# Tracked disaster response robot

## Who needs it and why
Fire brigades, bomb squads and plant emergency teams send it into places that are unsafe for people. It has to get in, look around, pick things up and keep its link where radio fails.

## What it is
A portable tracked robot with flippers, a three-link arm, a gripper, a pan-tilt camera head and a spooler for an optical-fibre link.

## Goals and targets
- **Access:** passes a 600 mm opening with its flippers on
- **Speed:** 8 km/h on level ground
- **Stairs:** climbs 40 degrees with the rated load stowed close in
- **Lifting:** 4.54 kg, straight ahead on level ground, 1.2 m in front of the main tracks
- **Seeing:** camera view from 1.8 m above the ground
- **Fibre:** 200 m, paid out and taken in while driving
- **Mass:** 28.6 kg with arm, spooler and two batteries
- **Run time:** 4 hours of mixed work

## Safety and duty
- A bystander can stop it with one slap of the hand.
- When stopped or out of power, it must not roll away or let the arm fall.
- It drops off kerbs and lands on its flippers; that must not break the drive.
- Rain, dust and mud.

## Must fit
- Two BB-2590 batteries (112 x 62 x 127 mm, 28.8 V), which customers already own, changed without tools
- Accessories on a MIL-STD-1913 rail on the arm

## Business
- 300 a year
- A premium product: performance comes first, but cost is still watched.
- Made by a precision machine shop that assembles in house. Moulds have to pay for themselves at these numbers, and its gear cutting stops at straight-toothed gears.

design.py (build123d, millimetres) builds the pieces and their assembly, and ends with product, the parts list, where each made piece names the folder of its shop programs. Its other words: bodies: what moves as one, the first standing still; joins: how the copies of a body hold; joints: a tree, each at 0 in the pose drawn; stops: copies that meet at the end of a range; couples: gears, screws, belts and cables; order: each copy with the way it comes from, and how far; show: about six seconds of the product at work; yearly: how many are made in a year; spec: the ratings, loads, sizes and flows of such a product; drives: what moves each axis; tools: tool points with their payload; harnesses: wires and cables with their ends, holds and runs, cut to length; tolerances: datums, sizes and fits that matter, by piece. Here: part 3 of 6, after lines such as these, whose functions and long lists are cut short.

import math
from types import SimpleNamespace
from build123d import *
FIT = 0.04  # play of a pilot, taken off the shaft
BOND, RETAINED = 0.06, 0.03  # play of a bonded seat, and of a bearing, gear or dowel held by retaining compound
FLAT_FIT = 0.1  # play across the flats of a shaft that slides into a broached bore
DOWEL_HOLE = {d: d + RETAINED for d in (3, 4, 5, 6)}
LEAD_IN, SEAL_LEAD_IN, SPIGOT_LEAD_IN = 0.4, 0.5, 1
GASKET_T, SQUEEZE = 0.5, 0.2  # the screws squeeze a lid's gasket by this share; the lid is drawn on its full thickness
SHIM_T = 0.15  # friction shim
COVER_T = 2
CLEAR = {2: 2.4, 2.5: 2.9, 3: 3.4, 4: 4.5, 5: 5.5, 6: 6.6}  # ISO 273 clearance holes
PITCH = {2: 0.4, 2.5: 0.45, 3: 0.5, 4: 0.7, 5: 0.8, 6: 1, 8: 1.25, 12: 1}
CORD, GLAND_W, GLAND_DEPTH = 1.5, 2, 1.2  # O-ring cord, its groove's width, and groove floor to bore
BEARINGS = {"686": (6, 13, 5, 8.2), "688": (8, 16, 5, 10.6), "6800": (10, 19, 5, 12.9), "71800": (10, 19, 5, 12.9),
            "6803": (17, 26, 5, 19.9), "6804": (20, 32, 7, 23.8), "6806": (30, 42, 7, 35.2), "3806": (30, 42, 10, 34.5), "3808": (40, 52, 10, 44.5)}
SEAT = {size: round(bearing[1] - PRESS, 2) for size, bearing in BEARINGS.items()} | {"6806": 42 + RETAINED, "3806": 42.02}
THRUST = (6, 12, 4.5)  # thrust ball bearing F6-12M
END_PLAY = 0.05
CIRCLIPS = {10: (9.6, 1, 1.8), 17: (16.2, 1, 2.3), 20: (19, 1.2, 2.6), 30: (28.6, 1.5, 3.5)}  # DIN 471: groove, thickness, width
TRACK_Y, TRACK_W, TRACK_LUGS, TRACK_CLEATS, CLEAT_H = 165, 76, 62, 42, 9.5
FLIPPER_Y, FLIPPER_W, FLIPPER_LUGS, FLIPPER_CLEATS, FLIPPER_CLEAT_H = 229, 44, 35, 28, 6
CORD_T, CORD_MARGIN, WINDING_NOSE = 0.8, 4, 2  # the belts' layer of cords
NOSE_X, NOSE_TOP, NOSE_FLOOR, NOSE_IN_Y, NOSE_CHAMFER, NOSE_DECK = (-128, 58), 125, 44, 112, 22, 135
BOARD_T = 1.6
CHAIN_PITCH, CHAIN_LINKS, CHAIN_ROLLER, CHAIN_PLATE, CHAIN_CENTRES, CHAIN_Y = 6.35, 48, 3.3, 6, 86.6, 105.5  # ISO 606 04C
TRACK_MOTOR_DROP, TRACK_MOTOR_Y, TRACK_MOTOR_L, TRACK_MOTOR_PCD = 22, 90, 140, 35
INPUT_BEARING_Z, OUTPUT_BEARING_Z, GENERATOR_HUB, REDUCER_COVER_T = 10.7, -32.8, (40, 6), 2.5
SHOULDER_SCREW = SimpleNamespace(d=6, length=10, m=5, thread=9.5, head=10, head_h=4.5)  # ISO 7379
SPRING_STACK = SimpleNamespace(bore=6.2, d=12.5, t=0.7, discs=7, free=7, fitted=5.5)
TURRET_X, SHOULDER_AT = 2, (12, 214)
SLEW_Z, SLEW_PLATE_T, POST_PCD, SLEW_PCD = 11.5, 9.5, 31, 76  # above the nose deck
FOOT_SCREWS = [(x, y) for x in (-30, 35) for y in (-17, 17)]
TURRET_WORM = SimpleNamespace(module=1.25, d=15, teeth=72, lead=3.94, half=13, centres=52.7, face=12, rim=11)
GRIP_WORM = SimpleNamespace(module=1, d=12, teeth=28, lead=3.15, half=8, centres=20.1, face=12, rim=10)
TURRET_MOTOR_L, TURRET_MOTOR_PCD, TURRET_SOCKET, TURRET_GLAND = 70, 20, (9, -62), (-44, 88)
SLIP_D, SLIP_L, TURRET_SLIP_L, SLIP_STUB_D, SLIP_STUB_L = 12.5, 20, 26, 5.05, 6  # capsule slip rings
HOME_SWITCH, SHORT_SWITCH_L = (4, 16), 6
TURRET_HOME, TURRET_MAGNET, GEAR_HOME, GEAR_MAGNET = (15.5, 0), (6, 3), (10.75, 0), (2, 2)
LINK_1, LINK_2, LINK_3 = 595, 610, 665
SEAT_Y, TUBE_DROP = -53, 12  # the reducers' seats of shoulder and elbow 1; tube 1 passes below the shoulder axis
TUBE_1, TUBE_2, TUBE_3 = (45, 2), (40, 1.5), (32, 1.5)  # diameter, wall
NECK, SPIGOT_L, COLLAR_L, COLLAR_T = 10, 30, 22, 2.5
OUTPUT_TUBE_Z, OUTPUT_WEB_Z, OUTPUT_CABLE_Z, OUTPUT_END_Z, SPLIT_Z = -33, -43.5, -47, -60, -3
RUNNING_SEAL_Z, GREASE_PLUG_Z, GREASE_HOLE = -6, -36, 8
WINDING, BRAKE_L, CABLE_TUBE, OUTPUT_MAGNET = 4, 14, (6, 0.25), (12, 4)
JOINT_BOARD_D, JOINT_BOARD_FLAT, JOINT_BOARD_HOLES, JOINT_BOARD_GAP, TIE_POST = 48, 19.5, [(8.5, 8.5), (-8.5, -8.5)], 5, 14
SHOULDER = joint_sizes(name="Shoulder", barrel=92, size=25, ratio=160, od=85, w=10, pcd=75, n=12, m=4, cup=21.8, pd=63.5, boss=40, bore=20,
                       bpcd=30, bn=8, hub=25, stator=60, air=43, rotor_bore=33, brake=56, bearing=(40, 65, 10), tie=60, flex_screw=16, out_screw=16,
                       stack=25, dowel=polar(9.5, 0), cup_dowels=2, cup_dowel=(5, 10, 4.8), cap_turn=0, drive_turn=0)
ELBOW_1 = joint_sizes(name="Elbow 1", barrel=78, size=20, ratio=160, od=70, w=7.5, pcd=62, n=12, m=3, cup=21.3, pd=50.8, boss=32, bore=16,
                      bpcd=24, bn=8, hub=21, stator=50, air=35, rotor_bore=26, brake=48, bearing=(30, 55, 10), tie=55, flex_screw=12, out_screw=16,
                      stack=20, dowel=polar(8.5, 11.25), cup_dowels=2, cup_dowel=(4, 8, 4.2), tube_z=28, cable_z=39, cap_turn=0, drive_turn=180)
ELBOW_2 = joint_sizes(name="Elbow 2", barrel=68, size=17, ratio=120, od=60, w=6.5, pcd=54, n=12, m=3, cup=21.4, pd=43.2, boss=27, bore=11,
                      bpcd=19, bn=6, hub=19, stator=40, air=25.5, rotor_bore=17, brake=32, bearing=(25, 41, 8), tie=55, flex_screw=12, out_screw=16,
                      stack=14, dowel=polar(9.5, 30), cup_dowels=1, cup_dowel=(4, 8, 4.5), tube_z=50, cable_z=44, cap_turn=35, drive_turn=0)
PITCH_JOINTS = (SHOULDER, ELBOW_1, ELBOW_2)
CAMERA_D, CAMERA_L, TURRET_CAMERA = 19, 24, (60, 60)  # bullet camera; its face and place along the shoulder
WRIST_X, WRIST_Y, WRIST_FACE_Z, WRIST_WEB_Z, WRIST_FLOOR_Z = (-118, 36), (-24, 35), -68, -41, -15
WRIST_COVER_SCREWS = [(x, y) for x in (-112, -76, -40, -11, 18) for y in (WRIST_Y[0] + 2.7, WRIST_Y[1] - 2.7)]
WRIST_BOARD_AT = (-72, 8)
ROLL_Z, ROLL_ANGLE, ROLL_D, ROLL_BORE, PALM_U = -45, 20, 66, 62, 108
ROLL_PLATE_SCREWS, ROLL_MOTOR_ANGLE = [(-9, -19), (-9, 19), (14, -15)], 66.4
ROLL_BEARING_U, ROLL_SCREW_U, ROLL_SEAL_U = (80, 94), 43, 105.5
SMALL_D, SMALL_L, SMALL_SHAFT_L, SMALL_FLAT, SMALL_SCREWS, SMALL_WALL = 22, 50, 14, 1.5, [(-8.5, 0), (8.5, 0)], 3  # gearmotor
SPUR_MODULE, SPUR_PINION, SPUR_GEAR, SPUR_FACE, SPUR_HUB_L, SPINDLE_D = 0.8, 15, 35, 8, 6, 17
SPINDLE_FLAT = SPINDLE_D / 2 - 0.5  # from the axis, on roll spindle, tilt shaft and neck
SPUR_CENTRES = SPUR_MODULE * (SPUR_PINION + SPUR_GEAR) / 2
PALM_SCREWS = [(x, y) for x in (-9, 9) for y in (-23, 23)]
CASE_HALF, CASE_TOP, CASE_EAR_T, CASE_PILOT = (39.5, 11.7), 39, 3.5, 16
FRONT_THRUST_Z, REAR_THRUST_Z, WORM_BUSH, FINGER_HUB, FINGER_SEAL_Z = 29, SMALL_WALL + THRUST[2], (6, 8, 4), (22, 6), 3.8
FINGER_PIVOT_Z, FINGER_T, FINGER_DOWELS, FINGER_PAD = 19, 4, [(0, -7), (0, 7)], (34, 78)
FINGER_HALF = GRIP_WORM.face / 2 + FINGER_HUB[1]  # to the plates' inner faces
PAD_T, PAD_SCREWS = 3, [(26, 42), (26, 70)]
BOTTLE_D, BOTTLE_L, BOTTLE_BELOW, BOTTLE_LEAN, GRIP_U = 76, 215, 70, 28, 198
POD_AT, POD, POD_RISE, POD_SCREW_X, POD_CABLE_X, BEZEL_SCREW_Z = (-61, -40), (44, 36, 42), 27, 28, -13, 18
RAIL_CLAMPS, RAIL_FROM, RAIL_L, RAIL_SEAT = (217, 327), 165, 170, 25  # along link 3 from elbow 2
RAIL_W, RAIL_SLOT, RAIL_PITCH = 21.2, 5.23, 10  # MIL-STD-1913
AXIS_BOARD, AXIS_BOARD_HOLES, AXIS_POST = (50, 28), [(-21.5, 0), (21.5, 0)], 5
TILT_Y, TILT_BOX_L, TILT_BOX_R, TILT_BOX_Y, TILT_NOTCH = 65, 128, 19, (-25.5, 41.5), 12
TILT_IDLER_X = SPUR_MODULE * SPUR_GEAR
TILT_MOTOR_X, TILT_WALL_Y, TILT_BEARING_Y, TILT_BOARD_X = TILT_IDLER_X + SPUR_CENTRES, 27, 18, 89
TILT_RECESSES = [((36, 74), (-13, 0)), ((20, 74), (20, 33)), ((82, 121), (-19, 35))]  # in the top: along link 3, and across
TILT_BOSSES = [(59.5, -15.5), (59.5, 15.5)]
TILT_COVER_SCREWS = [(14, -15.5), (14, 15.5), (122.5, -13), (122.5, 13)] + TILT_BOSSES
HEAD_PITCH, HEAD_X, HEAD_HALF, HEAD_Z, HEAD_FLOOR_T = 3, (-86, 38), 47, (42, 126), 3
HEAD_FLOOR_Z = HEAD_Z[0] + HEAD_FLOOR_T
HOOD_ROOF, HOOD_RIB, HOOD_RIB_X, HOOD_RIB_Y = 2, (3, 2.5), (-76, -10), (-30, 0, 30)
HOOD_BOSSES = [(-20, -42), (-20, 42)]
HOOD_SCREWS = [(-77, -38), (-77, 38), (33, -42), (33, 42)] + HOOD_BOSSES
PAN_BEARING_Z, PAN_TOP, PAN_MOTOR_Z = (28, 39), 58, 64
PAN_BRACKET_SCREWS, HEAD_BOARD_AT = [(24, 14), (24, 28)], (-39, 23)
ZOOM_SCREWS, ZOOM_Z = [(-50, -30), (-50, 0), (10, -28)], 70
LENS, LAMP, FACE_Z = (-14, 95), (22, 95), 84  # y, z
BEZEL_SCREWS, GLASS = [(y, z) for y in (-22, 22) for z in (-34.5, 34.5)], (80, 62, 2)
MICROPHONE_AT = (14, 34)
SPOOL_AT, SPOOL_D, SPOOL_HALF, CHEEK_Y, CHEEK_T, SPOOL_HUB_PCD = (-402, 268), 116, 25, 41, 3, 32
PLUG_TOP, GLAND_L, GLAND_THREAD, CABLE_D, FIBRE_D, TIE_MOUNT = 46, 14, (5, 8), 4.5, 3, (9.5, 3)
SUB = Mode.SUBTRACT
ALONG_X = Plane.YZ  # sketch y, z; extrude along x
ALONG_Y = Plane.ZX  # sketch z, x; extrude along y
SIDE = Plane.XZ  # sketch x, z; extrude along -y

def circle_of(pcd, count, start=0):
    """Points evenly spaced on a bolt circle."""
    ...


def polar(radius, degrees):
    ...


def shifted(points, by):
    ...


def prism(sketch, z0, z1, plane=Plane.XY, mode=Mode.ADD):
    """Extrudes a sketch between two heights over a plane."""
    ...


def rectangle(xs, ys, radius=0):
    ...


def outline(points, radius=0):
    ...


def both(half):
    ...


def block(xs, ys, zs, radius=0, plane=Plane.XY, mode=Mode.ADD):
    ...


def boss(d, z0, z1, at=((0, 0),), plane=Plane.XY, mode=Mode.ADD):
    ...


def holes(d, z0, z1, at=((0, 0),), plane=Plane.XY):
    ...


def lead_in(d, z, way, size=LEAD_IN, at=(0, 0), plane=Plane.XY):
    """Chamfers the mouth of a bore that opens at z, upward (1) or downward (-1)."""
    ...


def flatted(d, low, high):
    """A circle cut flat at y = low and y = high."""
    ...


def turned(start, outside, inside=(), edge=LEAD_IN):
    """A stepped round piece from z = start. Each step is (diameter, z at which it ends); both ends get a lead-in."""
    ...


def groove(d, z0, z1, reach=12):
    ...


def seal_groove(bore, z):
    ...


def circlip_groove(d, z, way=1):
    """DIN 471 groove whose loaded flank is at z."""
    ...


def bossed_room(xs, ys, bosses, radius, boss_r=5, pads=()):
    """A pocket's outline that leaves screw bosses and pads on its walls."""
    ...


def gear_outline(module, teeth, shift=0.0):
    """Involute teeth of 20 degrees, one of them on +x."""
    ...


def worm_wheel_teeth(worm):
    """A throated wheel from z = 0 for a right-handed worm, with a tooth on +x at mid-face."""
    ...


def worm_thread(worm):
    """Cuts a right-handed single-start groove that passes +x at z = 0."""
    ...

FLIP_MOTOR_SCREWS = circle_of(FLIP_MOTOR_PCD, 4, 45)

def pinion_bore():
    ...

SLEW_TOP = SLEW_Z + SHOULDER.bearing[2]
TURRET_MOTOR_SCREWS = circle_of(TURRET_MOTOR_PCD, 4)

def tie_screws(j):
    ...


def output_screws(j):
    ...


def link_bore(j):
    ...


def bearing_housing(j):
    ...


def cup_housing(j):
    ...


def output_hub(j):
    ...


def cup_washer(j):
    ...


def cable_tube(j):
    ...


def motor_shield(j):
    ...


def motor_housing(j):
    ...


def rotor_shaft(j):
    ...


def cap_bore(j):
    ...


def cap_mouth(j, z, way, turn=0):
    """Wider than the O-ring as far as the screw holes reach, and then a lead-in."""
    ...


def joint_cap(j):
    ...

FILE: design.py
def spigot(tube, start, at, way=1):
    """The hollow stub on which a link tube is bonded and pinned; it leaves a neck at x = start, with its axis through at = (y, z)."""
    d = tube[0] - 2 * tube[1]
    with BuildPart(mode=Mode.PRIVATE) as stub:
        boss(d - 0.1, start, start + way * SPIGOT_L, [at], ALONG_X)
        chamfer(stub.edges().filter_by(GeomType.CIRCLE).sort_by(Axis.X, reverse=way > 0)[0], SPIGOT_LEAD_IN)
    add(stub.part)
    holes(d - 6.3, start - way * (NECK - 1), start + way * SPIGOT_L, [at], ALONG_X)
    holes(3, at[1] - d, at[1] + d, [(start + way * COLLAR_L / 2, at[0])])


def necked_barrel(j, tube, offset=0):
    """Outline of a barrel with a neck toward +x."""
    half, r = tube[0] / 2 + COLLAR_T, j.barrel / 2
    with BuildSketch() as sketch:
        Circle(r)
        add(rectangle((0, r + NECK), (offset - half, offset + half)))
        fillet([v for v in sketch.vertices() if 0 < v.X < r], 12)
    return sketch.sketch


def output_side(j, web_z):
    """Hollows a barrel to go over the gear stack, and leaves the web that is screwed to the output hub."""
    holes(link_bore(j), j.nose_z - 1.5, SPLIT_Z)
    lead_in(link_bore(j), SPLIT_Z - 0.3, 1, SEAL_LEAD_IN)
    boss(j.bearing[0] + 6, j.nose_z - 1.5, j.link_z)
    holes(12, web_z, j.link_z)
    holes(CLEAR[j.m], web_z, j.link_z, output_screws(j))
    holes(3.1, web_z, j.link_z, [j.dowel])


def motor_side(j):
    """Hollows a barrel for reducer, motor, brake and board, and leaves the ring that the tie screws go into."""
    ring = j.motor_z + 3
    holes(j.od, SPLIT_Z, ring)
    lead_in(j.od, SPLIT_Z, -1)
    holes(max(j.stator + 6, JOINT_BOARD_D + 1), ring, ring + 10)
    holes(cap_bore(j), ring + 10, j.end_z)
    holes(j.m, ring, ring + 10, tie_screws(j))
    cap_mouth(j, j.end_z, 1, j.cap_turn)


def output_barrel(j, offset):
    r = j.barrel / 2
    with BuildPart() as barrel:
        boss(j.barrel, OUTPUT_END_Z, SPLIT_Z - 0.3)
        prism(necked_barrel(j, TUBE_1, offset), OUTPUT_END_Z, OUTPUT_TUBE_Z + TUBE_1[0] / 2 + COLLAR_T)
        spigot(TUBE_1, r + NECK, (offset, OUTPUT_TUBE_Z))
        output_side(j, OUTPUT_WEB_Z)
        holes(cap_bore(j), OUTPUT_END_Z, OUTPUT_WEB_Z)
        cap_mouth(j, OUTPUT_END_Z, -1)
        holes(6.5, r - 10, r + 2, [(offset, OUTPUT_CABLE_Z)], ALONG_X)
    return barrel.part


def motor_barrel(j):
    r, half = j.barrel / 2, TUBE_2[0] / 2 + COLLAR_T
    with BuildPart() as barrel:
        boss(j.barrel, SPLIT_Z, j.end_z)
        prism(necked_barrel(j, TUBE_2), j.tube_z - half, j.tube_z + half + 0.5)
        spigot(TUBE_2, r + NECK, (0, j.tube_z))
        motor_side(j)
        holes(8.5, r - 4, r + 2, [(0, j.cable_z)], ALONG_X)
    return barrel.part


FOOT_DROP = SHOULDER_AT[1] - (NOSE_DECK + SLEW_TOP + SLEW_PLATE_T)


def make_shoulder_housing():
    """x points down to the turret plate, y backward."""
    j, back = SHOULDER, SHOULDER_AT[0] - TURRET_X
    r, (face, camera_z) = j.barrel / 2, TURRET_CAMERA
    with BuildPart() as housing:
        boss(j.barrel, SPLIT_Z, j.end_z)
        with BuildSketch(mode=Mode.PRIVATE) as foot:
            Circle(r)
            add(rectangle((0, FOOT_DROP), (-31, r)))
            fillet([v for v in foot.vertices() if abs(v.Y + 31) < 1e-4 and v.X < r], 12)
        prism(foot.sketch, -SEAT_Y - 24, -SEAT_Y + 24)
        with BuildSketch(mode=Mode.PRIVATE) as snout:  # for the turret camera
            Circle(r)
            add(rectangle(both(13), (-face, 0)))
            fillet([v for v in snout.vertices() if -r < v.Y < -1], 10.5)
        prism(snout.sketch, camera_z - 13, camera_z + 13)
        motor_side(j)
        holes(CAMERA_D, -face, -r + 6, [(camera_z, 0)], ALONG_Y)
        holes(5, FOOT_DROP - 10.3, FOOT_DROP, [(back - x, y - SEAT_Y) for x, y in FOOT_SCREWS], ALONG_X)
        holes(12.5, r - 10, FOOT_DROP, [(back, -SEAT_Y)], ALONG_X)
    return housing.part


def make_link_1_root():
    with BuildPart() as root:
        add(output_barrel(SHOULDER, -TUBE_DROP))
        holes(GREASE_HOLE, SHOULDER.od / 2 - 1, SHOULDER.barrel, [(GREASE_PLUG_Z, 0)], ALONG_Y)
    return root.part

def make_link_1_end():
    return output_barrel(ELBOW_1, 0)


def make_link_2_root():
    return motor_barrel(ELBOW_1)


def make_link_2_end():
    return motor_barrel(ELBOW_2)


def make_shoulder_bearing_housing():
    return bearing_housing(SHOULDER)


def make_shoulder_cup_housing():
    return cup_housing(SHOULDER)


def make_shoulder_output_hub():
    return output_hub(SHOULDER)


def make_shoulder_cup_washer():
    return cup_washer(SHOULDER)


def make_shoulder_cable_tube():
    return cable_tube(SHOULDER)


def make_shoulder_motor_shield():
    return motor_shield(SHOULDER)


def make_shoulder_motor_housing():
    return motor_housing(SHOULDER)


def make_shoulder_rotor_shaft():
    return rotor_shaft(SHOULDER)


def make_shoulder_cap():
    return joint_cap(SHOULDER)


def make_elbow_1_bearing_housing():
    return bearing_housing(ELBOW_1)


def make_elbow_1_cup_housing():
    return cup_housing(ELBOW_1)


def make_elbow_1_output_hub():
    return output_hub(ELBOW_1)


def make_elbow_1_cup_washer():
    return cup_washer(ELBOW_1)


def make_elbow_1_cable_tube():
    return cable_tube(ELBOW_1)


def make_elbow_1_motor_shield():
    return motor_shield(ELBOW_1)


def make_elbow_1_motor_housing():
    return motor_housing(ELBOW_1)


def make_elbow_1_rotor_shaft():
    return rotor_shaft(ELBOW_1)


def make_elbow_1_cap():
    return joint_cap(ELBOW_1)


def make_elbow_2_bearing_housing():
    return bearing_housing(ELBOW_2)


def make_elbow_2_cup_housing():
    return cup_housing(ELBOW_2)


def make_elbow_2_output_hub():
    return output_hub(ELBOW_2)


def make_elbow_2_cup_washer():
    return cup_washer(ELBOW_2)


def make_elbow_2_cable_tube():
    return cable_tube(ELBOW_2)


def make_elbow_2_motor_shield():
    return motor_shield(ELBOW_2)


def make_elbow_2_motor_housing():
    return motor_housing(ELBOW_2)


def make_elbow_2_rotor_shaft():
    return rotor_shaft(ELBOW_2)


def make_elbow_2_cap():
    return joint_cap(ELBOW_2)


# ================================================================ link tubes
TUBE_1_L = LINK_1 - (SHOULDER.barrel + ELBOW_1.barrel) / 2 - 2 * NECK
TUBE_2_L = LINK_2 - (ELBOW_1.barrel + ELBOW_2.barrel) / 2 - 2 * NECK
TUBE_3_L = LINK_3 + WRIST_X[0] - TILT_BOX_L


def link_tube(size, length):
    d, wall = size
    with BuildPart() as tube:
        turned(0, [(d, length)], [(d - 2 * wall, length)], 0)
        holes(3.2, *both(d), [(0, COLLAR_L / 2), (0, length - COLLAR_L / 2)], ALONG_X)
    return tube.part


def tube_collar(size):
    with BuildPart() as collar:
        turned(0, [(size[0] + 2 * COLLAR_T, COLLAR_L)], [(size[0] + 0.1, COLLAR_L)], 0.6)
        holes(3.2, *both(size[0]), [(0, COLLAR_L / 2)], ALONG_X)
    return collar.part


def make_link_1_tube():
    return link_tube(TUBE_1, TUBE_1_L)


def make_link_2_tube():
    return link_tube(TUBE_2, TUBE_2_L)


def make_link_3_tube():
    return link_tube(TUBE_3, TUBE_3_L)


def make_link_1_collar():
    return tube_collar(TUBE_1)


def make_link_2_collar():
    return tube_collar(TUBE_2)


def make_link_3_collar():
    return tube_collar(TUBE_3)


def make_rail_clamp():
    """A slit collar; y points to the rail."""
    with BuildPart() as clamp:
        with BuildSketch(mode=Mode.PRIVATE) as sketch:
            Circle(TUBE_3[0] / 2 + 3.5)
            add(rectangle(both(8), (-27, RAIL_SEAT)))
            fillet([v for v in sketch.vertices() if 1 < abs(v.Y) < 20], 3.5)
        prism(sketch.sketch, -6, 6)
        holes(TUBE_3[0], -6, 6)
        block(both(1.4), (-28, 0), both(6), mode=SUB)
        holes(CLEAR[3], 0, 8, [(-23, 0)], ALONG_X)
        holes(3, -8, 0, [(-23, 0)], ALONG_X)
        holes(4, 0, RAIL_SEAT, plane=ALONG_Y)
    return clamp.part


RAIL_SECTION = [(-7.8, 0), (7.8, 0), (7.8, 3), (RAIL_W / 2, 5.8), (RAIL_W / 2, 6.4), (7.8, 9.2), (-7.8, 9.2), (-RAIL_W / 2, 6.4), (-RAIL_W / 2, 5.8), (-7.8, 3)]
RAIL_SCREWS = [(x - RAIL_FROM, 0) for x in RAIL_CLAMPS]


def make_accessory_rail():
    with BuildPart() as rail:
        prism(outline(RAIL_SECTION), 0, RAIL_L, ALONG_X)
        for x in range(RAIL_SCREWS[0][0] % RAIL_PITCH + RAIL_PITCH, RAIL_L, RAIL_PITCH):
            block((x - RAIL_SLOT / 2, x + RAIL_SLOT / 2), both(RAIL_W), (6.2, 10), mode=SUB)
        holes(CLEAR[4], 0, 10, RAIL_SCREWS)
        holes(8.2, 3.5, 10, RAIL_SCREWS)
    return rail.part


# ================================================================ small drives
def make_small_motor(length, shaft_d):
    with BuildPart() as motor:
        turned(-length, [(SMALL_D, 0), (10, 1.5)], [(0, -10), (shaft_d + 0.1, 1.5)])
        holes(2.5, -5, 0, SMALL_SCREWS)
    return motor.part


def make_spur_pinion():
    with BuildPart() as pinion:
        prism(gear_outline(SPUR_MODULE, SPUR_PINION), 0, SPUR_FACE)
        prism(pinion_bore(), 0, SPUR_FACE, mode=SUB)
    return pinion.part


def spur_gear_bore():
    """Its flat carries the torque, and faces the set screw."""
    return Rot(0, 0, -90) * flatted(SPINDLE_D + 0.02, -SPINDLE_D, SPINDLE_FLAT + FLAT_FIT / 2)


def make_spur_gear():
    with BuildPart() as gear:
        prism(gear_outline(SPUR_MODULE, SPUR_GEAR), 0, SPUR_FACE)
        boss(25, SPUR_FACE, SPUR_FACE + SPUR_HUB_L)
        prism(spur_gear_bore(), 0, SPUR_FACE + SPUR_HUB_L, mode=SUB)
        holes(3, 0, 13, [(0, SPUR_FACE + SPUR_HUB_L / 2)], ALONG_X)
        holes(GEAR_MAGNET[0] + 0.1, 0, GEAR_MAGNET[1], [GEAR_HOME])
        groove(19.5, SPUR_FACE + SPUR_HUB_L - 0.5, SPUR_FACE + SPUR_HUB_L)  # bears on an inner ring only
    return gear.part


def make_idler_gear():
    with BuildPart() as gear:
        prism(gear_outline(SPUR_MODULE, SPUR_GEAR), 0, SPUR_FACE)
        holes(11, 0, SPUR_FACE)
        holes(SEAT["686"], 1.5, SPUR_FACE)
    return gear.part


def axis_board_outline():
    x, y = AXIS_BOARD[0] / 2, AXIS_BOARD[1] / 2
    return [(3 - x, -y), (x - 3, -y), (x, 3 - y), (x, y - 3), (x - 3, y), (3 - x, y), (-x, y - 3), (-x, 3 - y)]


def make_axis_board():
    with BuildPart() as board:
        prism(outline(axis_board_outline()), 0, BOARD_T)
        holes(2.2, 0, BOARD_T, AXIS_BOARD_HOLES)
    return board.part


# ================================================================ wrist and gripper
ROLL_MOTOR_AT = polar(SPUR_CENTRES, ROLL_MOTOR_ANGLE)  # seen along the gripper: x to the left, y up
ROLL_MOTOR_SCREWS = shifted(circle_of(2 * SMALL_SCREWS[1][0], 2, ROLL_MOTOR_ANGLE + 90), ROLL_MOTOR_AT)
ROLL_GEAR_U = WRIST_X[1] + SMALL_SHAFT_L - SPUR_FACE
POD_SCREWS = [(0, -POD_SCREW_X), (0, POD_SCREW_X)]  # z, x


def wrist_outline():
    with BuildSketch() as sketch:
        add(outline([(WRIST_X[0], WRIST_Y[0]), (-36, WRIST_Y[0]), (-14, -34), (WRIST_X[1], -34), (WRIST_X[1], WRIST_Y[1]), (WRIST_X[0], WRIST_Y[1])]))
        fillet([v for v in sketch.vertices() if -40 < v.X < 0], 20)
        fillet(sketch.vertices().group_by(Axis.X)[0] + sketch.vertices().group_by(Axis.X)[-1], 3)
    return sketch.sketch


def wrist_room(front):
    return rectangle((WRIST_X[0] + 5, front), (WRIST_Y[0] + 5, WRIST_Y[1] - 5), 6.5)


def make_wrist_housing():
    """Root of link 3, about elbow 2: x points to the gripper, y up."""
    j, front = ELBOW_2, WRIST_X[1]
    on_face = lambda points: [(y, ROLL_Z - x) for x, y in points]
    posts = shifted(AXIS_BOARD_HOLES, WRIST_BOARD_AT)
    with BuildPart() as housing:
        prism(wrist_outline(), WRIST_FACE_Z, WRIST_FLOOR_Z + 2.5)
        boss(j.barrel - 0.2, WRIST_FLOOR_Z, SPLIT_Z - 0.3)
        spigot(TUBE_3, WRIST_X[0], (0, OUTPUT_TUBE_Z), -1)
        prism(wrist_room(front - 12), WRIST_FACE_Z, WRIST_WEB_Z, mode=SUB)
        prism(wrist_room(-34), WRIST_WEB_Z, WRIST_FLOOR_Z, mode=SUB)
        output_side(j, WRIST_WEB_Z)
        boss(5, WRIST_FLOOR_Z - AXIS_POST, WRIST_FLOOR_Z, posts)
        holes(2, WRIST_FLOOR_Z - AXIS_POST, WRIST_FLOOR_Z + 1, posts)
        holes(2.5, WRIST_FACE_Z, WRIST_FACE_Z + 8, WRIST_COVER_SCREWS)
        holes(SMALL_D + 0.75, front - 19, front, on_face([ROLL_MOTOR_AT]), ALONG_X)
        block((-6.5, 17), (ROLL_Z - 14, ROLL_Z + 6.5), (front - 14, front), 6.5, ALONG_X, SUB)  # for slip ring and home switch
        holes(4, front - 9.5, front, on_face(ROLL_PLATE_SCREWS), ALONG_X)
        holes(3, WRIST_Y[1] - 8, WRIST_Y[1], shifted(POD_SCREWS, POD_AT[::-1]), ALONG_Y)
        holes(8.5, WRIST_Y[1] - 6, WRIST_Y[1], [(POD_AT[1], POD_AT[0] + POD_CABLE_X)], ALONG_Y)
    return housing.part


def wrist_plate(thickness):
    prism(wrist_outline(), 0, thickness)
    holes(CLEAR[2.5], 0, thickness, WRIST_COVER_SCREWS)


def make_wrist_cover():
    with BuildPart() as cover:
        wrist_plate(COVER_T)
    return cover.part


def make_wrist_gasket():
    with BuildPart() as gasket:
        wrist_plate(GASKET_T)
        prism(wrist_room(WRIST_X[1] - 12), 0, GASKET_T, mode=SUB)
    return gasket.part


POD_BEZEL_SCREWS = [(0, -BEZEL_SCREW_Z), (0, BEZEL_SCREW_Z)]


def make_camera_pod():
    """Stands on y = 0 and looks along x."""
    x, low, high, half = POD[0] / 2, POD_RISE - POD[1] / 2, POD_RISE + POD[1] / 2, POD[2] / 2
    foot = POD_SCREW_X + 5
    with BuildPart() as pod:
        with BuildSketch(mode=Mode.PRIVATE) as side:
            add(outline([(-foot, 0), (foot, 0), (foot, 3), (x - 3, 3), (x - 3, high), (6 - x, high), (-x, high - 6), (-x, 3), (-foot, 3)]))
        prism(side.sketch, -half, half)
        block((low + 3, high - 5), both(half - 6), (3 - x, x), 6.5, ALONG_X, SUB)
        holes(2.5, x - 11, x, shifted(POD_BEZEL_SCREWS, (POD_RISE, 0)), ALONG_X)
        holes(CLEAR[3], 0, 3, POD_SCREWS, ALONG_Y)
        holes(8.5, 0, low + 4, [(0, POD_CABLE_X)], ALONG_Y)
    return pod.part


def make_pod_bezel():
    with BuildPart() as bezel:
        block(both(POD[1] / 2), both(POD[2] / 2), (0, 3), 2)
        holes(CAMERA_D + 0.1, 0, 3)
        holes(CLEAR[2.5], 0, 3, POD_BEZEL_SCREWS)
    return bezel.part


def make_roll_plate():
    """z is the distance from elbow 2, as on all roll pieces."""
    back, wall = WRIST_X[1], WRIST_X[1] + SMALL_WALL
    with BuildPart() as plate:
        turned(back, [(ROLL_D, wall), (ROLL_BORE - FIT, wall + 8)], [(SLIP_D, wall), (55, wall + 8)])
        holes(10.1, back, wall, [ROLL_MOTOR_AT])
        holes(HOME_SWITCH[0] + 0.1, back, wall, [GEAR_HOME])
        holes(CLEAR[2.5], back, wall, ROLL_MOTOR_SCREWS)
        holes(CLEAR[4], back, wall, ROLL_PLATE_SCREWS)
        holes(3, *both(ROLL_D), [(0, ROLL_SCREW_U)], ALONG_X)
        holes(3, *both(ROLL_D), [(ROLL_SCREW_U, 0)], ALONG_Y)
    return plate.part


def make_roll_housing():
    rear, front = ROLL_BEARING_U
    with BuildPart() as housing:
        turned(WRIST_X[1] + SMALL_WALL, [(ROLL_D, 58), (ROLL_D + 6, PALM_U - 0.5)],
               [(ROLL_BORE, rear), (SEAT["6806"], rear + 7), (39, front), (SEAT["6806"], front + 7), (60, PALM_U - 0.5)], 0.6)
        for z in range(63, 100, 9):  # ribs
            groove(ROLL_D, z, z + 5)
        holes(CLEAR[3], *both(ROLL_D), [(0, ROLL_SCREW_U)], ALONG_X)
        holes(CLEAR[3], *both(ROLL_D), [(ROLL_SCREW_U, 0)], ALONG_Y)
    return housing.part


def make_roll_spindle():
    rear, front = ROLL_BEARING_U
    neck = ROLL_GEAR_U + SPUR_FACE + SPUR_HUB_L
    with BuildPart() as spindle:
        turned(ROLL_GEAR_U, [(SPINDLE_D, neck), (30 - RETAINED, front + 7), (34, front + 9), (59.7, PALM_U)], [(13.5, 46.5), (5.1, 49), (11, neck + 1.5), (23, PALM_U)])
        circlip_groove(30, rear, -1)
        seal_groove(60, ROLL_SEAL_U)
        block((SPINDLE_FLAT, 12), both(6), (ROLL_GEAR_U, neck), mode=SUB)
        holes(3, front + 9, PALM_U, PALM_SCREWS)
    return spindle.part


FINGER_PIVOTS = [(-GRIP_WORM.centres, FINGER_PIVOT_Z), (GRIP_WORM.centres, FINGER_PIVOT_Z)]


def make_palm():
    """Carries the motor and closes the gear case; two horns centre the case and the rear thrust bearing."""
    with BuildPart() as palm:
        with BuildSketch() as plate:
            Circle(ROLL_D / 2 + 1)
            add(rectangle(*map(both, CASE_HALF)))
            fillet([v for v in plate.vertices() if abs(v.X) < CASE_HALF[0] - 1], 4.2)
        extrude(amount=SMALL_WALL)
        prism(Rot(0, 0, 90) * flatted(CASE_PILOT - FIT, -4, 4), SMALL_WALL, SMALL_WALL + 2)
        holes(THRUST[1] + RETAINED, SMALL_WALL, SMALL_WALL + 2)
        holes(10.1, 0, 1.6)
        holes(6.5, 0, SMALL_WALL)
        holes(CLEAR[2.5], 0, SMALL_WALL, SMALL_SCREWS)
        holes(CLEAR[3], 0, SMALL_WALL, PALM_SCREWS)
    return palm.part


def make_gripper_case():
    """Holds worm and wheels in grease; the fingers' hubs run in its side walls."""
    (x, y), room, seat = CASE_HALF, both(GRIP_WORM.face / 2 + 0.2), FRONT_THRUST_Z + THRUST[2]
    with BuildPart() as case:
        block(both(x), both(y), (SMALL_WALL, CASE_TOP))
        fillet(case.edges().filter_by(Axis.Y).group_by(Axis.Z)[-1], 10)
        with BuildSketch(mode=Mode.PRIVATE) as foot:
            add(rectangle(both(x), both(y)))
            add(rectangle(both(13), both(27.5)))
            fillet([v for v in foot.vertices() if abs(v.X) < x - 1], 4.2)
        prism(foot.sketch, SMALL_WALL, SMALL_WALL + CASE_EAR_T)
        block(both(x - 2), room, (SMALL_WALL, seat - 3), 4.2, mode=SUB)
        for xs in ((-33, -7.5), (7.5, 33)):
            block(xs, room, (SMALL_WALL, CASE_TOP - 4), 4.2, mode=SUB)
        holes(CASE_PILOT, SMALL_WALL, FRONT_THRUST_Z)
        holes(THRUST[1] + RETAINED, FRONT_THRUST_Z, seat)
        holes(WORM_BUSH[1], seat, seat + WORM_BUSH[2] + 0.5)
        holes(FINGER_HUB[0], *both(y), FINGER_PIVOTS, SIDE)
        for at in FINGER_PIVOTS:
            for s in (-1, 1):
                lead_in(FINGER_HUB[0], s * y, s, SEAL_LEAD_IN, at, SIDE)
        holes(CLEAR[3], SMALL_WALL, SMALL_WALL + CASE_EAR_T, PALM_SCREWS)
    return case.part


GRIP_WORM_Z = FINGER_PIVOT_Z + GRIP_WORM.lead / 4  # a quarter lead on, so that both wheels are alike


def make_grip_worm():
    """Lies between two thrust bearings. The motor's flatted shaft slides in its bore, and so takes no thrust."""
    w, journal = GRIP_WORM, THRUST[0] - RETAINED
    rear, front = REAR_THRUST_Z + END_PLAY - GRIP_WORM_Z, FRONT_THRUST_Z - GRIP_WORM_Z
    with BuildPart() as worm:
        turned(rear - 3, [(journal, rear), (9.2, -w.half), (w.d + 2 * w.module, w.half), (9.2, front), (journal, front + 8)], edge=0.3)
        worm_thread(w)
        holes(4.05, -GRIP_WORM_Z, rear - 1)
        prism(Rot(0, 0, -90) * flatted(4.05, -4, SMALL_FLAT + 0.03), -GRIP_WORM_Z, SMALL_SHAFT_L + 1 - GRIP_WORM_Z, mode=SUB)
    return worm.part


FINGER_WHEEL_TURN = 90 / GRIP_WORM.teeth  # a quarter tooth


def make_finger_wheel():
    with BuildPart() as wheel:
        worm_wheel_teeth(GRIP_WORM)
        holes(DOWEL_HOLE[6], 0, GRIP_WORM.face)
        holes(DOWEL_HOLE[3], 0, GRIP_WORM.face, circle_of(2 * FINGER_DOWELS[1][1], 2, 90 + FINGER_WHEEL_TURN))
    return wheel.part


def make_finger_hub():
    d, length = FINGER_HUB
    with BuildPart() as hub:
        turned(0, [(d - 0.1, length)], [(DOWEL_HOLE[6], length)], 0.3)
        seal_groove(d, FINGER_SEAL_Z)
        holes(DOWEL_HOLE[3], 0, length, FINGER_DOWELS)
    return hub.part


PAD_X = BOTTLE_D / 2 - GRIP_WORM.centres


def make_finger_plate():
    """About its pivot: y points forward, x outward."""
    inner, tip = PAD_X + PAD_T, FINGER_PAD[1]
    with BuildPart() as plate:
        with BuildSketch() as sketch:
            with BuildLine():
                edge = Polyline(polar(12, -35), (inner + 14, 26), (inner + 10, tip), (inner, tip), (inner, 36), polar(12, 135))
                ThreePointArc(edge @ 1, polar(12, 230), edge @ 0)
            make_face()
            fillet([v for v in sketch.vertices() if v.Y > 20], 3.5)
        extrude(amount=FINGER_T)
        holes(DOWEL_HOLE[6], 0, FINGER_T)
        holes(DOWEL_HOLE[3], 0, FINGER_T, FINGER_DOWELS)
        holes(CLEAR[3], 0, FINGER_T, PAD_SCREWS)
    return plate.part


def make_finger_block():
    with BuildPart() as finger:
        block((PAD_X + PAD_T, PAD_X + PAD_T + 10), FINGER_PAD, both(FINGER_HALF))
        for s in (-1, 1):
            holes(3, s * (FINGER_HALF - 8.5), s * FINGER_HALF, PAD_SCREWS)
    return finger.part


def make_finger_pad():
    with BuildPart() as pad:
        block((FINGER_PAD[0] + 4, FINGER_PAD[1]), both(FINGER_HALF + FINGER_T), (0, PAD_T), 2)
    return pad.part


def make_bottle():
    with BuildPart() as bottle:
        boss(BOTTLE_D, 0, BOTTLE_L)
        fillet(bottle.edges().filter_by(GeomType.CIRCLE), 6)
    return bottle.part


# ================================================================ tilt
def tilt_outline():
    with BuildSketch() as sketch:
        Circle(TILT_BOX_R)
        add(rectangle((0, TILT_BOX_L), both(TILT_BOX_R)))
        fillet(sketch.vertices().group_by(Axis.X)[-1], 2)
    return sketch.sketch


def tilt_room(end):
    return bossed_room((35, end), both(16), TILT_BOSSES, 6.5, 2.7)


def tilt_gear_room():
    with BuildSketch() as sketch:
        with Locations((0, 0), (TILT_IDLER_X, 0)):
            Circle(16)
        with Locations((TILT_MOTOR_X, 0)):
            Circle(12.5)
    return sketch.sketch


TILT_MOTOR_SCREWS = [(TILT_MOTOR_X, x) for x, _ in SMALL_SCREWS]
TILT_GEAR_Y = TILT_WALL_Y + SMALL_SHAFT_L
LINK_3_Y = SEAT_Y + ELBOW_1.tube_z + ELBOW_2.tube_z - OUTPUT_TUBE_Z


def make_tilt_box():
    """About the tilt axis, which is z; x points down link 3. Motor and board go in from -z, the gears from +z."""
    near, far = TILT_BOX_Y
    wall = TILT_WALL_Y + SMALL_WALL
    posts = shifted(AXIS_BOARD_HOLES, (TILT_BOARD_X, 0))
    with BuildPart() as box:
        prism(tilt_outline(), near, far)
        block((-40, 27), both(TILT_NOTCH), both(TILT_BOX_R), 6.5, SIDE, SUB)
        for xs, zs in TILT_RECESSES:
            block(xs, zs, (TILT_BOX_R - 1, TILT_BOX_R), 6.2, SIDE, SUB)
        spigot(TUBE_3, TILT_BOX_L, (0, LINK_3_Y - TILT_Y))
        prism(tilt_room(117), near, TILT_WALL_Y - AXIS_POST, mode=SUB)
        prism(tilt_room(107.5), near, TILT_WALL_Y, mode=SUB)
        holes(12.5, 116, TILT_BOX_L, [(0, LINK_3_Y - TILT_Y)], ALONG_X)
        block((0, 45), both(9), (near, -TILT_BEARING_Y), mode=SUB)  # cable way to the hollow shaft
        holes(28, near, -TILT_BEARING_Y)
        prism(tilt_gear_room(), wall, far, mode=SUB)
        block((65, 117), both(16), (wall, far), 6.5, mode=SUB)
        holes(30, TILT_BEARING_Y, far)
        holes(23.5, near, far)
        for s in (-1, 1):
            holes(SEAT["6803"], s * (TILT_BEARING_Y - 5), s * TILT_BEARING_Y)
            lead_in(SEAT["6803"], s * TILT_BEARING_Y, s)
        holes(DOWEL_HOLE[6], TILT_GEAR_Y - 23, wall, [(TILT_IDLER_X, 0)])
        holes(10.1, TILT_WALL_Y, wall, [(TILT_MOTOR_X, 0)])
        holes(CLEAR[2.5], TILT_WALL_Y, wall, TILT_MOTOR_SCREWS)
        boss(5, TILT_WALL_Y - AXIS_POST, TILT_WALL_Y, posts)
        holes(2, TILT_WALL_Y - AXIS_POST, wall, posts)
        holes(2.5, near, near + 8, TILT_COVER_SCREWS)
        holes(2.5, far - 8, far, TILT_COVER_SCREWS)
    return box.part


def make_tilt_cover():
    with BuildPart() as cover:
        prism(tilt_outline(), 0, COVER_T)
        holes(CLEAR[2.5], 0, COVER_T, TILT_COVER_SCREWS)
    return cover.part


def make_tilt_gasket():
    with BuildPart() as gasket:
        prism(tilt_outline(), 0, GASKET_T)
        prism(tilt_gear_room(), 0, GASKET_T, mode=SUB)
        prism(tilt_room(117), 0, GASKET_T, mode=SUB)
        holes(CLEAR[2.5], 0, GASKET_T, TILT_COVER_SCREWS)
    return gasket.part


def make_tilt_shaft():
    with BuildPart() as shaft:
        seat = SPINDLE_D - RETAINED
        turned(-TILT_BEARING_Y - 2.3, [(seat, TILT_BEARING_Y), (19.5, TILT_BEARING_Y + 2), (seat, TILT_GEAR_Y)], [(11, TILT_GEAR_Y)], 0.3)
        circlip_groove(SPINDLE_D, -TILT_BEARING_Y, -1)
        for zs in (both(11), (TILT_GEAR_Y - SPUR_FACE - SPUR_HUB_L, TILT_GEAR_Y)):  # flats for the set screws
            block((SPINDLE_FLAT, 12), both(6), zs, mode=SUB)
        block((-TILT_BEARING_Y - 10, 4), both(3.25), (0, SPINDLE_D), 3.1, ALONG_Y, SUB)  # open to the end: the shaft goes in past the head's leads
    return shaft.part


NECK_SET_Y, NECK_EYE, TILT_SEAL_D = 6.5, 33, 26


def make_neck():
    """About the tilt axis, which is y; z is the pan axis. An O-ring in each side of the eye runs on the tilt box's fork."""
    half, floor = TILT_NOTCH - 0.2, TILT_NOTCH - GLAND_DEPTH
    with BuildPart() as neck:
        with BuildSketch(mode=Mode.PRIVATE) as eye:
            Circle(NECK_EYE / 2)
            add(rectangle(both(13), (0, PAN_BEARING_Z[0] - 2)))
            fillet([v for v in eye.vertices() if 1 < v.Y < NECK_EYE / 2], 6.5)
        prism(eye.sketch, -half, half, SIDE)
        with BuildSketch(mode=Mode.PRIVATE) as seal:
            Circle((TILT_SEAL_D + CORD + GLAND_W) / 2)
            Circle((TILT_SEAL_D + CORD - GLAND_W) / 2, mode=SUB)
        for zs in ((-half, -floor), (floor, half)):
            prism(seal.sketch, *zs, SIDE, SUB)
        boss(19.5, 0, PAN_BEARING_Z[0])
        boss(SPINDLE_D - RETAINED, 0, PAN_TOP)
        block(both(6), (SPINDLE_FLAT, 12), (PAN_TOP - SPUR_FACE - SPUR_HUB_L, PAN_TOP), mode=SUB)
        holes(SPINDLE_D + 0.02, -half, half, plane=SIDE)
        holes(SLIP_D, PAN_TOP - SLIP_L, PAN_TOP)
        holes(8.5, 0, PAN_TOP)
        holes(4, -NECK_EYE / 2, 0, [(-NECK_SET_Y, 0), (NECK_SET_Y, 0)], ALONG_X)
    return neck.part


# ================================================================ head, about the tilt and pan axes
def head_outline():
    with BuildSketch() as sketch:
        add(rectangle(HEAD_X, both(HEAD_HALF)))
        fillet(sketch.vertices().group_by(Axis.X)[0], 22)
        fillet(sketch.vertices().group_by(Axis.X)[-1], 3)
    return sketch.sketch


def head_room():
    rear, front, side, cut = HEAD_X[0] + 2, HEAD_X[1] - 3.5, HEAD_HALF - 2, 19
    with BuildSketch() as sketch:
        add(outline([(rear + cut, -side), (front - 9, -side), (front, 9 - side), (front, side - 9), (front - 9, side),
                     (rear + cut, side), (rear, side - cut), (rear, cut - side)], 10.5))
        add(bossed_room((rear - cut, front + cut), both(side), HOOD_BOSSES, 10.5, 3.7), mode=Mode.INTERSECT)
    return sketch.sketch


def make_head_floor():
    low, high = PAN_BEARING_Z
    posts = shifted(AXIS_BOARD_HOLES, HEAD_BOARD_AT)
    with BuildPart() as floor:
        prism(head_outline(), HEAD_Z[0], HEAD_FLOOR_Z)
        boss(32, low, HEAD_Z[0])
        boss(5, HEAD_FLOOR_Z, HEAD_FLOOR_Z + AXIS_POST, posts)
        holes(23.5, low, HEAD_FLOOR_Z)
        holes(SEAT["6803"], low, low + 5)
        holes(SEAT["6803"], high, HEAD_FLOOR_Z)
        for z, way in ((low, -1), (HEAD_FLOOR_Z, 1)):
            lead_in(SEAT["6803"], z, way)
        holes(2, HEAD_FLOOR_Z - 1, HEAD_FLOOR_Z + AXIS_POST, posts)
        holes(CLEAR[3], HEAD_Z[0], HEAD_FLOOR_Z, HOOD_SCREWS + ZOOM_SCREWS + PAN_BRACKET_SCREWS)
    return floor.part


def make_head_gasket():
    with BuildPart() as gasket:
        prism(head_outline(), 0, GASKET_T)
        prism(head_room(), 0, GASKET_T, mode=SUB)
        holes(CLEAR[3], 0, GASKET_T, HOOD_SCREWS)
    return gasket.part


def make_head_hood():
    rim, front = HEAD_FLOOR_Z + GASKET_T, HEAD_X[1]
    with BuildPart() as hood:
        prism(head_outline(), rim, HEAD_Z[1])
        chamfer(hood.edges().group_by(Axis.Z)[-1], 3)
        for y in HOOD_RIB_Y:
            block(HOOD_RIB_X, (y - HOOD_RIB[0] / 2, y + HOOD_RIB[0] / 2), (HEAD_Z[1], HEAD_Z[1] + HOOD_RIB[1]), 1)
        prism(head_room(), rim, HEAD_Z[1] - 3, mode=SUB)
        block((HEAD_X[0] + 12, front - 8), both(HEAD_HALF - 9), (rim, HEAD_Z[1] - HOOD_ROOF), 10.5, mode=SUB)
        holes(3, rim, rim + 9, HOOD_SCREWS)
        holes(36, front - 4, front, [LENS], ALONG_X)
        holes(18, front - 4, front, [LAMP], ALONG_X)
        holes(2.5, front - 4, front, shifted(BEZEL_SCREWS, (0, FACE_Z)), ALONG_X)
        holes(5, HEAD_Z[1] - 3, HEAD_Z[1], [MICROPHONE_AT])
    return hood.part


def make_head_bezel():
    with BuildPart() as bezel:
        block(both(HEAD_HALF - 3), both(38.5), (0, 5), 6)
        block(both(GLASS[0] / 2 + 0.1), both(GLASS[1] / 2 + 0.1), (0, GLASS[2] + GASKET_T * (1 - SQUEEZE)), 6.1, mode=SUB)
        block(both(GLASS[0] / 2 - 2), both(GLASS[1] / 2 - 1.5), (0, 5), 5, mode=SUB)
        holes(CLEAR[2.5], 0, 5, BEZEL_SCREWS)
    return bezel.part


def make_head_window():
    with BuildPart() as window:
        block(both(GLASS[0] / 2), both(GLASS[1] / 2), (0, GLASS[2]), 6)
    return window.part


def make_window_gasket():
    with BuildPart() as gasket:
        block(both(GLASS[0] / 2), both(GLASS[1] / 2), (0, GASKET_T), 6)
        holes(36, 0, GASKET_T, shifted([LENS], (0, -FACE_Z)))
        holes(18, 0, GASKET_T, shifted([LAMP], (0, -FACE_Z)))
    return gasket.part


def make_pan_bracket():
    under = PAN_MOTOR_Z - SMALL_WALL
    with BuildPart() as bracket:
        block((-12, 29), (-6, 33), (under, PAN_MOTOR_Z), 3)
        block((19, 29), (9, 33), (HEAD_FLOOR_Z, under), 3)
        holes(5.1, under, PAN_MOTOR_Z)
        holes(HOME_SWITCH[0] + 0.1, under, PAN_MOTOR_Z, [GEAR_HOME])
        holes(10.1, under, PAN_MOTOR_Z, [(0, SPUR_CENTRES)])
        holes(CLEAR[2.5], under, PAN_MOTOR_Z, shifted(SMALL_SCREWS, (0, SPUR_CENTRES)))
        holes(3, HEAD_FLOOR_Z, HEAD_FLOOR_Z + 8, PAN_BRACKET_SCREWS)
        holes(3, PAN_MOTOR_Z - 8, PAN_MOTOR_Z, PAN_BRACKET_SCREWS)
    return bracket.part


def make_lamp():
    with BuildPart() as lamp:
        block((19, 30), (10, 33), (PAN_MOTOR_Z, PAN_MOTOR_Z + 3))
        for xs, ys in (((27.5, 30), (10, 33)), ((19, 27.5), (18, 24))):  # face and cooling rib
            block(xs, ys, (PAN_MOTOR_Z + 3, LAMP[1] + 11))
        boss(18, 30, 33, [LAMP], ALONG_X)
        holes(CLEAR[3], PAN_MOTOR_Z, PAN_MOTOR_Z + 3, PAN_BRACKET_SCREWS)
    return lamp.part


def make_zoom_camera():
    with BuildPart() as camera:
        block((-56, 16), (LENS[0] - 22, LENS[0] + 21), (ZOOM_Z, ZOOM_Z + 50), 2)
        boss(40, 16, 33, [LENS], ALONG_X)
        holes(30, 31, 33, [LENS], ALONG_X)
        holes(3, ZOOM_Z, ZOOM_Z + 9, ZOOM_SCREWS)
    return camera.part


def make_microphone():
    with BuildPart() as microphone:
        turned(-5, [(5, 0), (10, 4), (7, 34)])
        boss(15, -6, 18, [(0, 36)], ALONG_X)
    return microphone.part


# ================================================================ list of pieces
ALU, HARD_ALU, SHEET_ALU, STEEL, STAINLESS = "aluminium 6061-T6", "aluminium 7075-T6", "aluminium 5052-H32", "alloy steel 42CrMo4", "stainless steel 304"
BLACK, DARK, GREY, LIGHT, BLACK_PLASTIC = "#17181b paint", "#34373d paint", "#74777d paint", "#b9babf paint", "#1b1c20 plastic"
PIECES = {}


def made(material, finish, *names):
    for name in names:
        PIECES[name] = {"folder": name.lower().replace(" ", "_"), "material": material, "finish": finish}


def bought(name, what, material, finish, grams, *threads, **more):
    PIECES[name] = {"bought": what, "material": material, "finish": finish, "grams": grams, **more}
    if threads:
        PIECES[name]["threads"] = [thread for group in threads for thread in group]


def threads(d, z0, z1, at=((0, 0),), male=False):
    return [{"male": male, "d": d, "pitch": PITCH[d], "from": [x, y, z0], "to": [x, y, z1]} for x, y in at]

def radial_thread(d, y0, y1, z):
    return [{"male": False, "d": d, "pitch": PITCH[d], "from": [0, y0, z], "to": [0, y1, z]}]


def gearmotor(name, what, grams, shaft_grams, *tapped):
    bought(name, what, "steel", "blackened steel", grams - shaft_grams, *tapped)
    bought(name + " shaft", what, "steel", "steel", shaft_grams)


made(ALU, DARK, "Nose housing", "Nose lid", "Electronics tub", "Deck lid", "Side plate", "Tail mount", "Tail tube", "Tail conduit", "Hub holder", "Tension block", "Stop post",
     "Roll housing", "Palm", "Gripper case", "Finger block", "Modem box", "Modem box lid", "Modem box floor", "Spooler bar")
made(ALU, GREY, "Arm base", "Turret plate", "Worm cover", "Turret motor plate", "Shoulder housing", "Link 1 root", "Link 1 end", "Link 2 root", "Link 2 end",
     "Wrist housing", "Wrist cover", "Camera pod", "Roll plate", "Tilt box", "Tilt cover", "Neck", "Head floor", "Head hood", *[j.name + " cap" for j in PITCH_JOINTS])
made(ALU, LIGHT, "Link 1 tube", "Link 2 tube", "Link 3 tube", "Rail clamp")
made(ALU, BLACK, "Link 1 collar", "Link 2 collar", "Link 3 collar", "Accessory rail", "Head bezel", "Pod bezel", "Spool hub", "Wheel spacer")
made(ALU, "black anodised aluminium", "Guide rod", "Fibre trumpet")
made(ALU, "aluminium", "Track motor plate", "Reducer bracket", "Reducer cover", "Flipper motor bracket", "Encoder bracket", "Pan bracket",
     *[f"{j.name} {part}" for j in PITCH_JOINTS for part in ("bearing housing", "cup housing", "motor shield", "motor housing")])
made(HARD_ALU, DARK, "Flipper arm", "Idler axle", "Tip axle", "Finger plate")
made(HARD_ALU, GREY, "Spooler cheek")
made(HARD_ALU, "black anodised aluminium", "Bogie pin", "Drive hub")
made(HARD_ALU, "aluminium", "Reducer shaft", "Clutch drum", "Turret post", "Roll spindle", "Spool axle")
made(SHEET_ALU, BLACK, "Battery door")
made(STEEL, "blackened steel", "Cross shaft")
made(STEEL, "steel", "Hub sprocket", "Motor sprocket", "Flipper pinion", "Flipper gear", "Clutch disc", "Clutch plate", "Spur pinion", "Spur gear", "Idler gear",
     "Tilt shaft", *[f"{j.name} {part}" for j in PITCH_JOINTS for part in ("output hub", "rotor shaft")])
made(STAINLESS, "stainless steel", *[f"{j.name} {part}" for j in PITCH_JOINTS for part in ("cup washer", "cable tube")])
made("phenolic laminate", "brown plastic", "Clutch lining")
made("TPU", "black rubber", "Main track", "Flipper track")
made("TPU", BLACK_PLASTIC, "Drive wheel", "Idler wheel")  # a hard grade, 75 Shore D
made("acetal (POM)", BLACK_PLASTIC, "Tip wheel", "Bogie roller", "Side bumper", "Fibre guide", "Spindle bush", "Finger hub")
made("PA6-GF30", BLACK_PLASTIC, "Battery cradle")
made("PA6", BLACK_PLASTIC, "Track skid")
made("rubber NBR", "black rubber", "Nose gasket", "Bulkhead gasket", "Deck gasket", "Wrist gasket", "Tilt gasket", "Head gasket", "Window gasket", "Finger pad")
made("FR4", "green plastic", "Main board", "Joint board", "Axis board")

gearmotor("Track motor", "planetary gear motor 24 V 150 W, 15 to 1, 2.15 N m, with encoder, winding thermistor and holding brake", 890, 25, threads(4, 0, -8, circle_of(TRACK_MOTOR_PCD, 4, 45)))
gearmotor("Flipper motor", "coreless DC motor 24 V 90 W with holding brake", 450, 7, threads(2.5, 0, -6, FLIP_MOTOR_SCREWS))
gearmotor("Turret motor", "sealed planetary gear motor 24 V 40 W, 16 to 1, with encoder and M12 socket", 285, 8, threads(2.5, 0, -6, TURRET_MOTOR_SCREWS),
          [{"male": False, "d": 12, "pitch": 1, "from": [TURRET_SOCKET[0] + 13, 0, TURRET_SOCKET[1]], "to": [TURRET_SOCKET[0] + 4, 0, TURRET_SOCKET[1]]}])
gearmotor("Axis motor", "planetary gear motor 24 V 12 W, 2.4 N m, 30 rpm, with encoder", 110, 2, threads(2.5, 0, -5, SMALL_SCREWS))
gearmotor("Fast motor", "planetary gear motor 24 V 16 W, 1 N m, 110 rpm, with encoder", 100, 2, threads(2.5, 0, -5, SMALL_SCREWS))
gearmotor("Spool motor", "planetary gear motor 24 V 16 W, 0.2 N m, 600 rpm, back-drivable, with encoder", 90, 2, threads(2.5, 0, -5, SMALL_SCREWS))
gearmotor("Traverse motor", "spindle gear motor 24 V 3 W, 720 rpm, spindle M6, 40 N, with encoder", 70, 19, threads(2.5, 0, -5, SMALL_SCREWS))
PIECES["Traverse motor shaft"]["threads"] = threads(6, 2 * CHEEK_Y, 2, male=True)
for name, what, grams in (("Flipper", "hollow cup component set 25, 100 to 1, 67 N m, bore 30", (210, 84, 110)),
                          ("Shoulder", "high-torque cup component set 25, 160 to 1, 87 N m at 2000 rpm, 140 average, 229 peak, bore 10", (210, 84, 126)),
                          ("Elbow 1", "high-torque cup component set 20, 160 to 1, 52 N m at 2000 rpm, 64 average, 120 peak, bore 10", (130, 56, 84)),
                          ("Elbow 2", "cup component set 17, 120 to 1, 24 N m, bore 10", (75, 30, 45))):
    for part, weight in zip(("circular spline", "flexspline", "wave generator"), grams):
        bought(f"{name} {part}", "strain wave reducer, " + what, "steel", "steel", weight)
PIECES["Flipper wave generator"]["threads"] = radial_thread(3, GENERATOR_HUB[0] / 2, BEARINGS["3806"][0] / 2, -GENERATOR_HUB[1] / 2)
for j, rings, motor, magnets, brake, coil in ((SHOULDER, (67, 93), "1.25 N m, 110 W", (240, 107), 1.32, 165), (ELBOW_1, (49, 71), "0.6 N m, 75 W", (148, 68), 0.62, 110),
                                              (ELBOW_2, (20, 30), "0.17 N m, 30 W", (75, 26), 0.14, 50)):
    for part, weight in zip(("inner", "outer"), rings):
        bought(f"{j.name} roller {part} ring", "crossed roller bearing {} x {} x {}".format(*j.bearing), "steel", "steel", weight)
    for part, weight, finish in zip(("stator", "rotor"), magnets, ("copper", "steel")):
        bought(f"{j.name} {part}", f"frameless motor {j.stator} x {j.stack}, 24 V, {motor}, with Hall sensors and thermistor", "steel", finish, weight)
    PIECES[f"{j.name} wave generator"]["threads"] = radial_thread(3, j.hub / 2, 5, -3)
    what = f"spring-applied brake {j.brake} x {BRAKE_L}, 24 V 4 W, {brake} N m"
    bought(f"{j.name} brake", what, "steel", "zinc steel", coil, threads(2, BRAKE_L, BRAKE_L - 5, JOINT_BOARD_HOLES))
    bought(f"{j.name} brake disc", what, "steel", "blackened steel", coil // 8)
    bought(f"{j.name} friction shim", f"diamond-coated friction shim {SHIM_T} for a size {j.size} cup", "steel", "nickel", round(j.size / 35, 1))
    bought(f"{j.name} output shim", f"diamond-coated friction shim {SHIM_T} for a size {j.size} output flange", "steel", "nickel", round(j.bearing[0] ** 2 / 1400, 1))
for worm, wheel, w, grams in (("Turret worm", "Turret wheel", TURRET_WORM, (76, 262)), ("Grip worm", "Finger wheel", GRIP_WORM, (19, 59))):
    what = f"worm gear set, module {w.module:g}, {w.teeth} to 1: hardened and ground worm shaft, throated CuSn12 wheel, bored to order"
    bought(worm, what, "hardened steel", "steel", grams[0])
    bought(wheel, what, "bronze", "bronze", grams[1])
for part in ("inner", "outer"):
    PIECES[f"Turret roller {part} ring"] = PIECES[f"Shoulder roller {part} ring"]
bought("Bearing 6806 inner ring", "thin section bearing 30 x 42 x 7, sealed", "steel", "steel", 11)
bought("Bearing 6806 outer ring", "thin section bearing 30 x 42 x 7, sealed", "steel", "steel", 14)
for size, weights in (("3806", (15, 20)), ("3808", (20, 26))):
    for part, weight in zip(("inner", "outer"), weights):
        bought(f"Bearing {size} {part} ring", "double row angular contact bearing {} x {} x {}, sealed".format(*BEARINGS[size]), "steel", "steel", weight)
for part, weight in (("inner", 2), ("outer", 3)):
    bought(f"Bearing 71800 {part} ring", "angular contact ball bearing 10 x 19 x 5", "steel", "steel", weight)
for part, weight in (("ring", 0.7), ("seat", 1.5)):
    bought("Thrust " + part, "thrust ball bearing F6-12M, {} x {} x {}".format(*THRUST), "steel", "steel", weight)
for d, (floor, thickness, _) in CIRCLIPS.items():
    bought(f"Circlip {d}", f"shaft circlip DIN 471 {d} x {thickness}, groove {floor} x {thickness + 0.1:.1f}", "spring steel", "blackened steel", round(d * d / 280, 1), flexible=True)
for part in ("body", "rotor"):
    bought(f"Slip ring {part}", "capsule slip ring 12.5 x 20, 12 ways of 2 A", "plastic", BLACK_PLASTIC, 8 if part == "body" else 2)
    bought(f"Turret slip ring {part}", "capsule slip ring 12.5 x 26, 18 ways of 2 A", "plastic", BLACK_PLASTIC, 10 if part == "body" else 3)
bought("Home switch", "Hall switch 4 x 16 with leads, 3 to 24 V", "plastic", BLACK_PLASTIC, 0.8)
bought("Short home switch", "Hall switch 4 x 6 with leads, 3 to 24 V", "plastic", BLACK_PLASTIC, 0.5)
for part in ("body", "hub"):
    bought(f"Flipper encoder {part}", "hollow-shaft absolute encoder 45 x 10, bore 20, 5 V", "aluminium", BLACK, 28 if part == "body" else 7)
for d in (8, 12):
    bought(f"Panel nut M{d}", f"panel nut M{d} x {PITCH[d]}", "brass", "nickel", d // 5, threads(d, 2.5, 0))
bought("Chain", f"roller chain 04C, {CHAIN_LINKS} links", "steel", "blackened steel", 42)
bought("Hub seal", "rotary shaft seal 35 x 47 x 7, NBR", "rubber NBR", "black rubber", 13)
bought("Hub bush", "wrapped composite bush 20 x 23 x 15", "steel", "bronze", 11.4)
bought("Worm bush", "wrapped composite bush 6 x 8 x 4", "steel", "bronze", 0.6)
bought("Hub washer", "PTFE-faced thrust washer 20 x 27 x 0.5", "steel", "bronze", 0.9)
bought("Reducer seal", "rotary shaft seal 20 x 26 x 4, NBR", "rubber NBR", "black rubber", 1.8)
bought("Flipper friction shim", f"diamond-coated friction shim {SHIM_T} for a hollow size 25 cup", "steel", "nickel", 0.7)
bought("Shoulder screw", "shoulder screw ISO 7379, 6 x 10, M5", "steel", "blackened steel", 6, threads(SHOULDER_SCREW.m, 0, -SHOULDER_SCREW.thread, male=True))
bought("Disc spring stack", f"{SPRING_STACK.discs} disc springs DIN 2093 A 12.5 in series, free length {SPRING_STACK.free}, 640 N at {SPRING_STACK.fitted}",
       "spring steel", "blackened steel", 3.6, flexible=True)
for name, width, grams in (("Main", TRACK_W, 80), ("Flipper", FLIPPER_W, 24)):
    bought(name + " track cords", f"endless band of aramid cords, {width - 2 * CORD_MARGIN} x {CORD_T}", "aramid fabric", "#c9b458 plastic", grams, flexible=True)
bought("Tip washer", "wide washer DIN 9021 M5", "steel", "blackened steel", 1.5)
bought("Pull pin", "detent pin 5 x 18 with tab", "stainless steel", "blackened steel", 6)
bought("Thumb screw", "knurled thumb screw DIN 653 M4 x 8", "stainless steel", "blackened steel", 6, threads(4, 0, -8, male=True))
bought("Output magnet", "encoder ring magnet 12 x 6 x 4, diametric", "neodymium", "nickel", 2.5)
bought("Grease plug", "rubber blanking plug for an 8 hole", "rubber NBR", "black rubber", 0.5)
bought("Board spacer", "round spacer 4 x 2.2 x 5", "aluminium", "aluminium", 0.1)
bought("Tie post", "round spacer 4 x 2.2 x 14", "aluminium", "aluminium", 0.3)
bought("Camera spacer", "round spacer 6 x 3.2 x 25", "aluminium", "aluminium", 1.4)
bought("Cable gland", "cable gland M8, 3 to 5 mm", "brass", "nickel", 7, threads(8, 0, -GLAND_THREAD[0], male=True))
bought("Small gland", "cable gland M8, 2 to 3.5 mm, long thread", "brass", "nickel", 8, threads(8, 0, -GLAND_THREAD[1], male=True))
bought("Cable bush", "flanged nylon bush 4.6 x 5.5 x 4", "nylon", "white plastic", 0.05)
bought("Web bush", "flanged nylon bush 10 x 12 x 4", "nylon", "white plastic", 0.2)
bought("Crank plug", "ribbed rubber plug for a 16.5 bore", "rubber NBR", "black rubber", 2.5)
bought("Shaft plug", "ribbed rubber plug for a 12 bore", "rubber NBR", "black rubber", 1)
bought("Clinch nut", "blind self-clinching nut M4", "stainless steel", "stainless steel", 1.7, threads(4, -0.9, 7))
bought("Tie mount", "bonded cable tie mount 9.5 x 9.5", "nylon", "white plastic", 0.1)
for name, pins in (("Payload", "12 pins, 1.5 A"), ("Turret", "8 pins, 2 A")):
    bought(name + " plug", "moulded plug M12, " + pins, "plastic", BLACK_PLASTIC, 14, threads(12, 13, 4, male=True))
for name, weight in (("Rotary joint", 15), ("Rotary joint rotor", 3)):
    bought(name, "fibre-optic rotary joint, 2000 rpm, with drive dog and pigtails", "stainless steel", "blackened steel", weight)
bought("Battery pack", "lithium-ion pack BB-2590, 28.8 V 7.2 Ah, with protection circuit and thermistor", "plastic", "#4b5047 plastic", 1400)
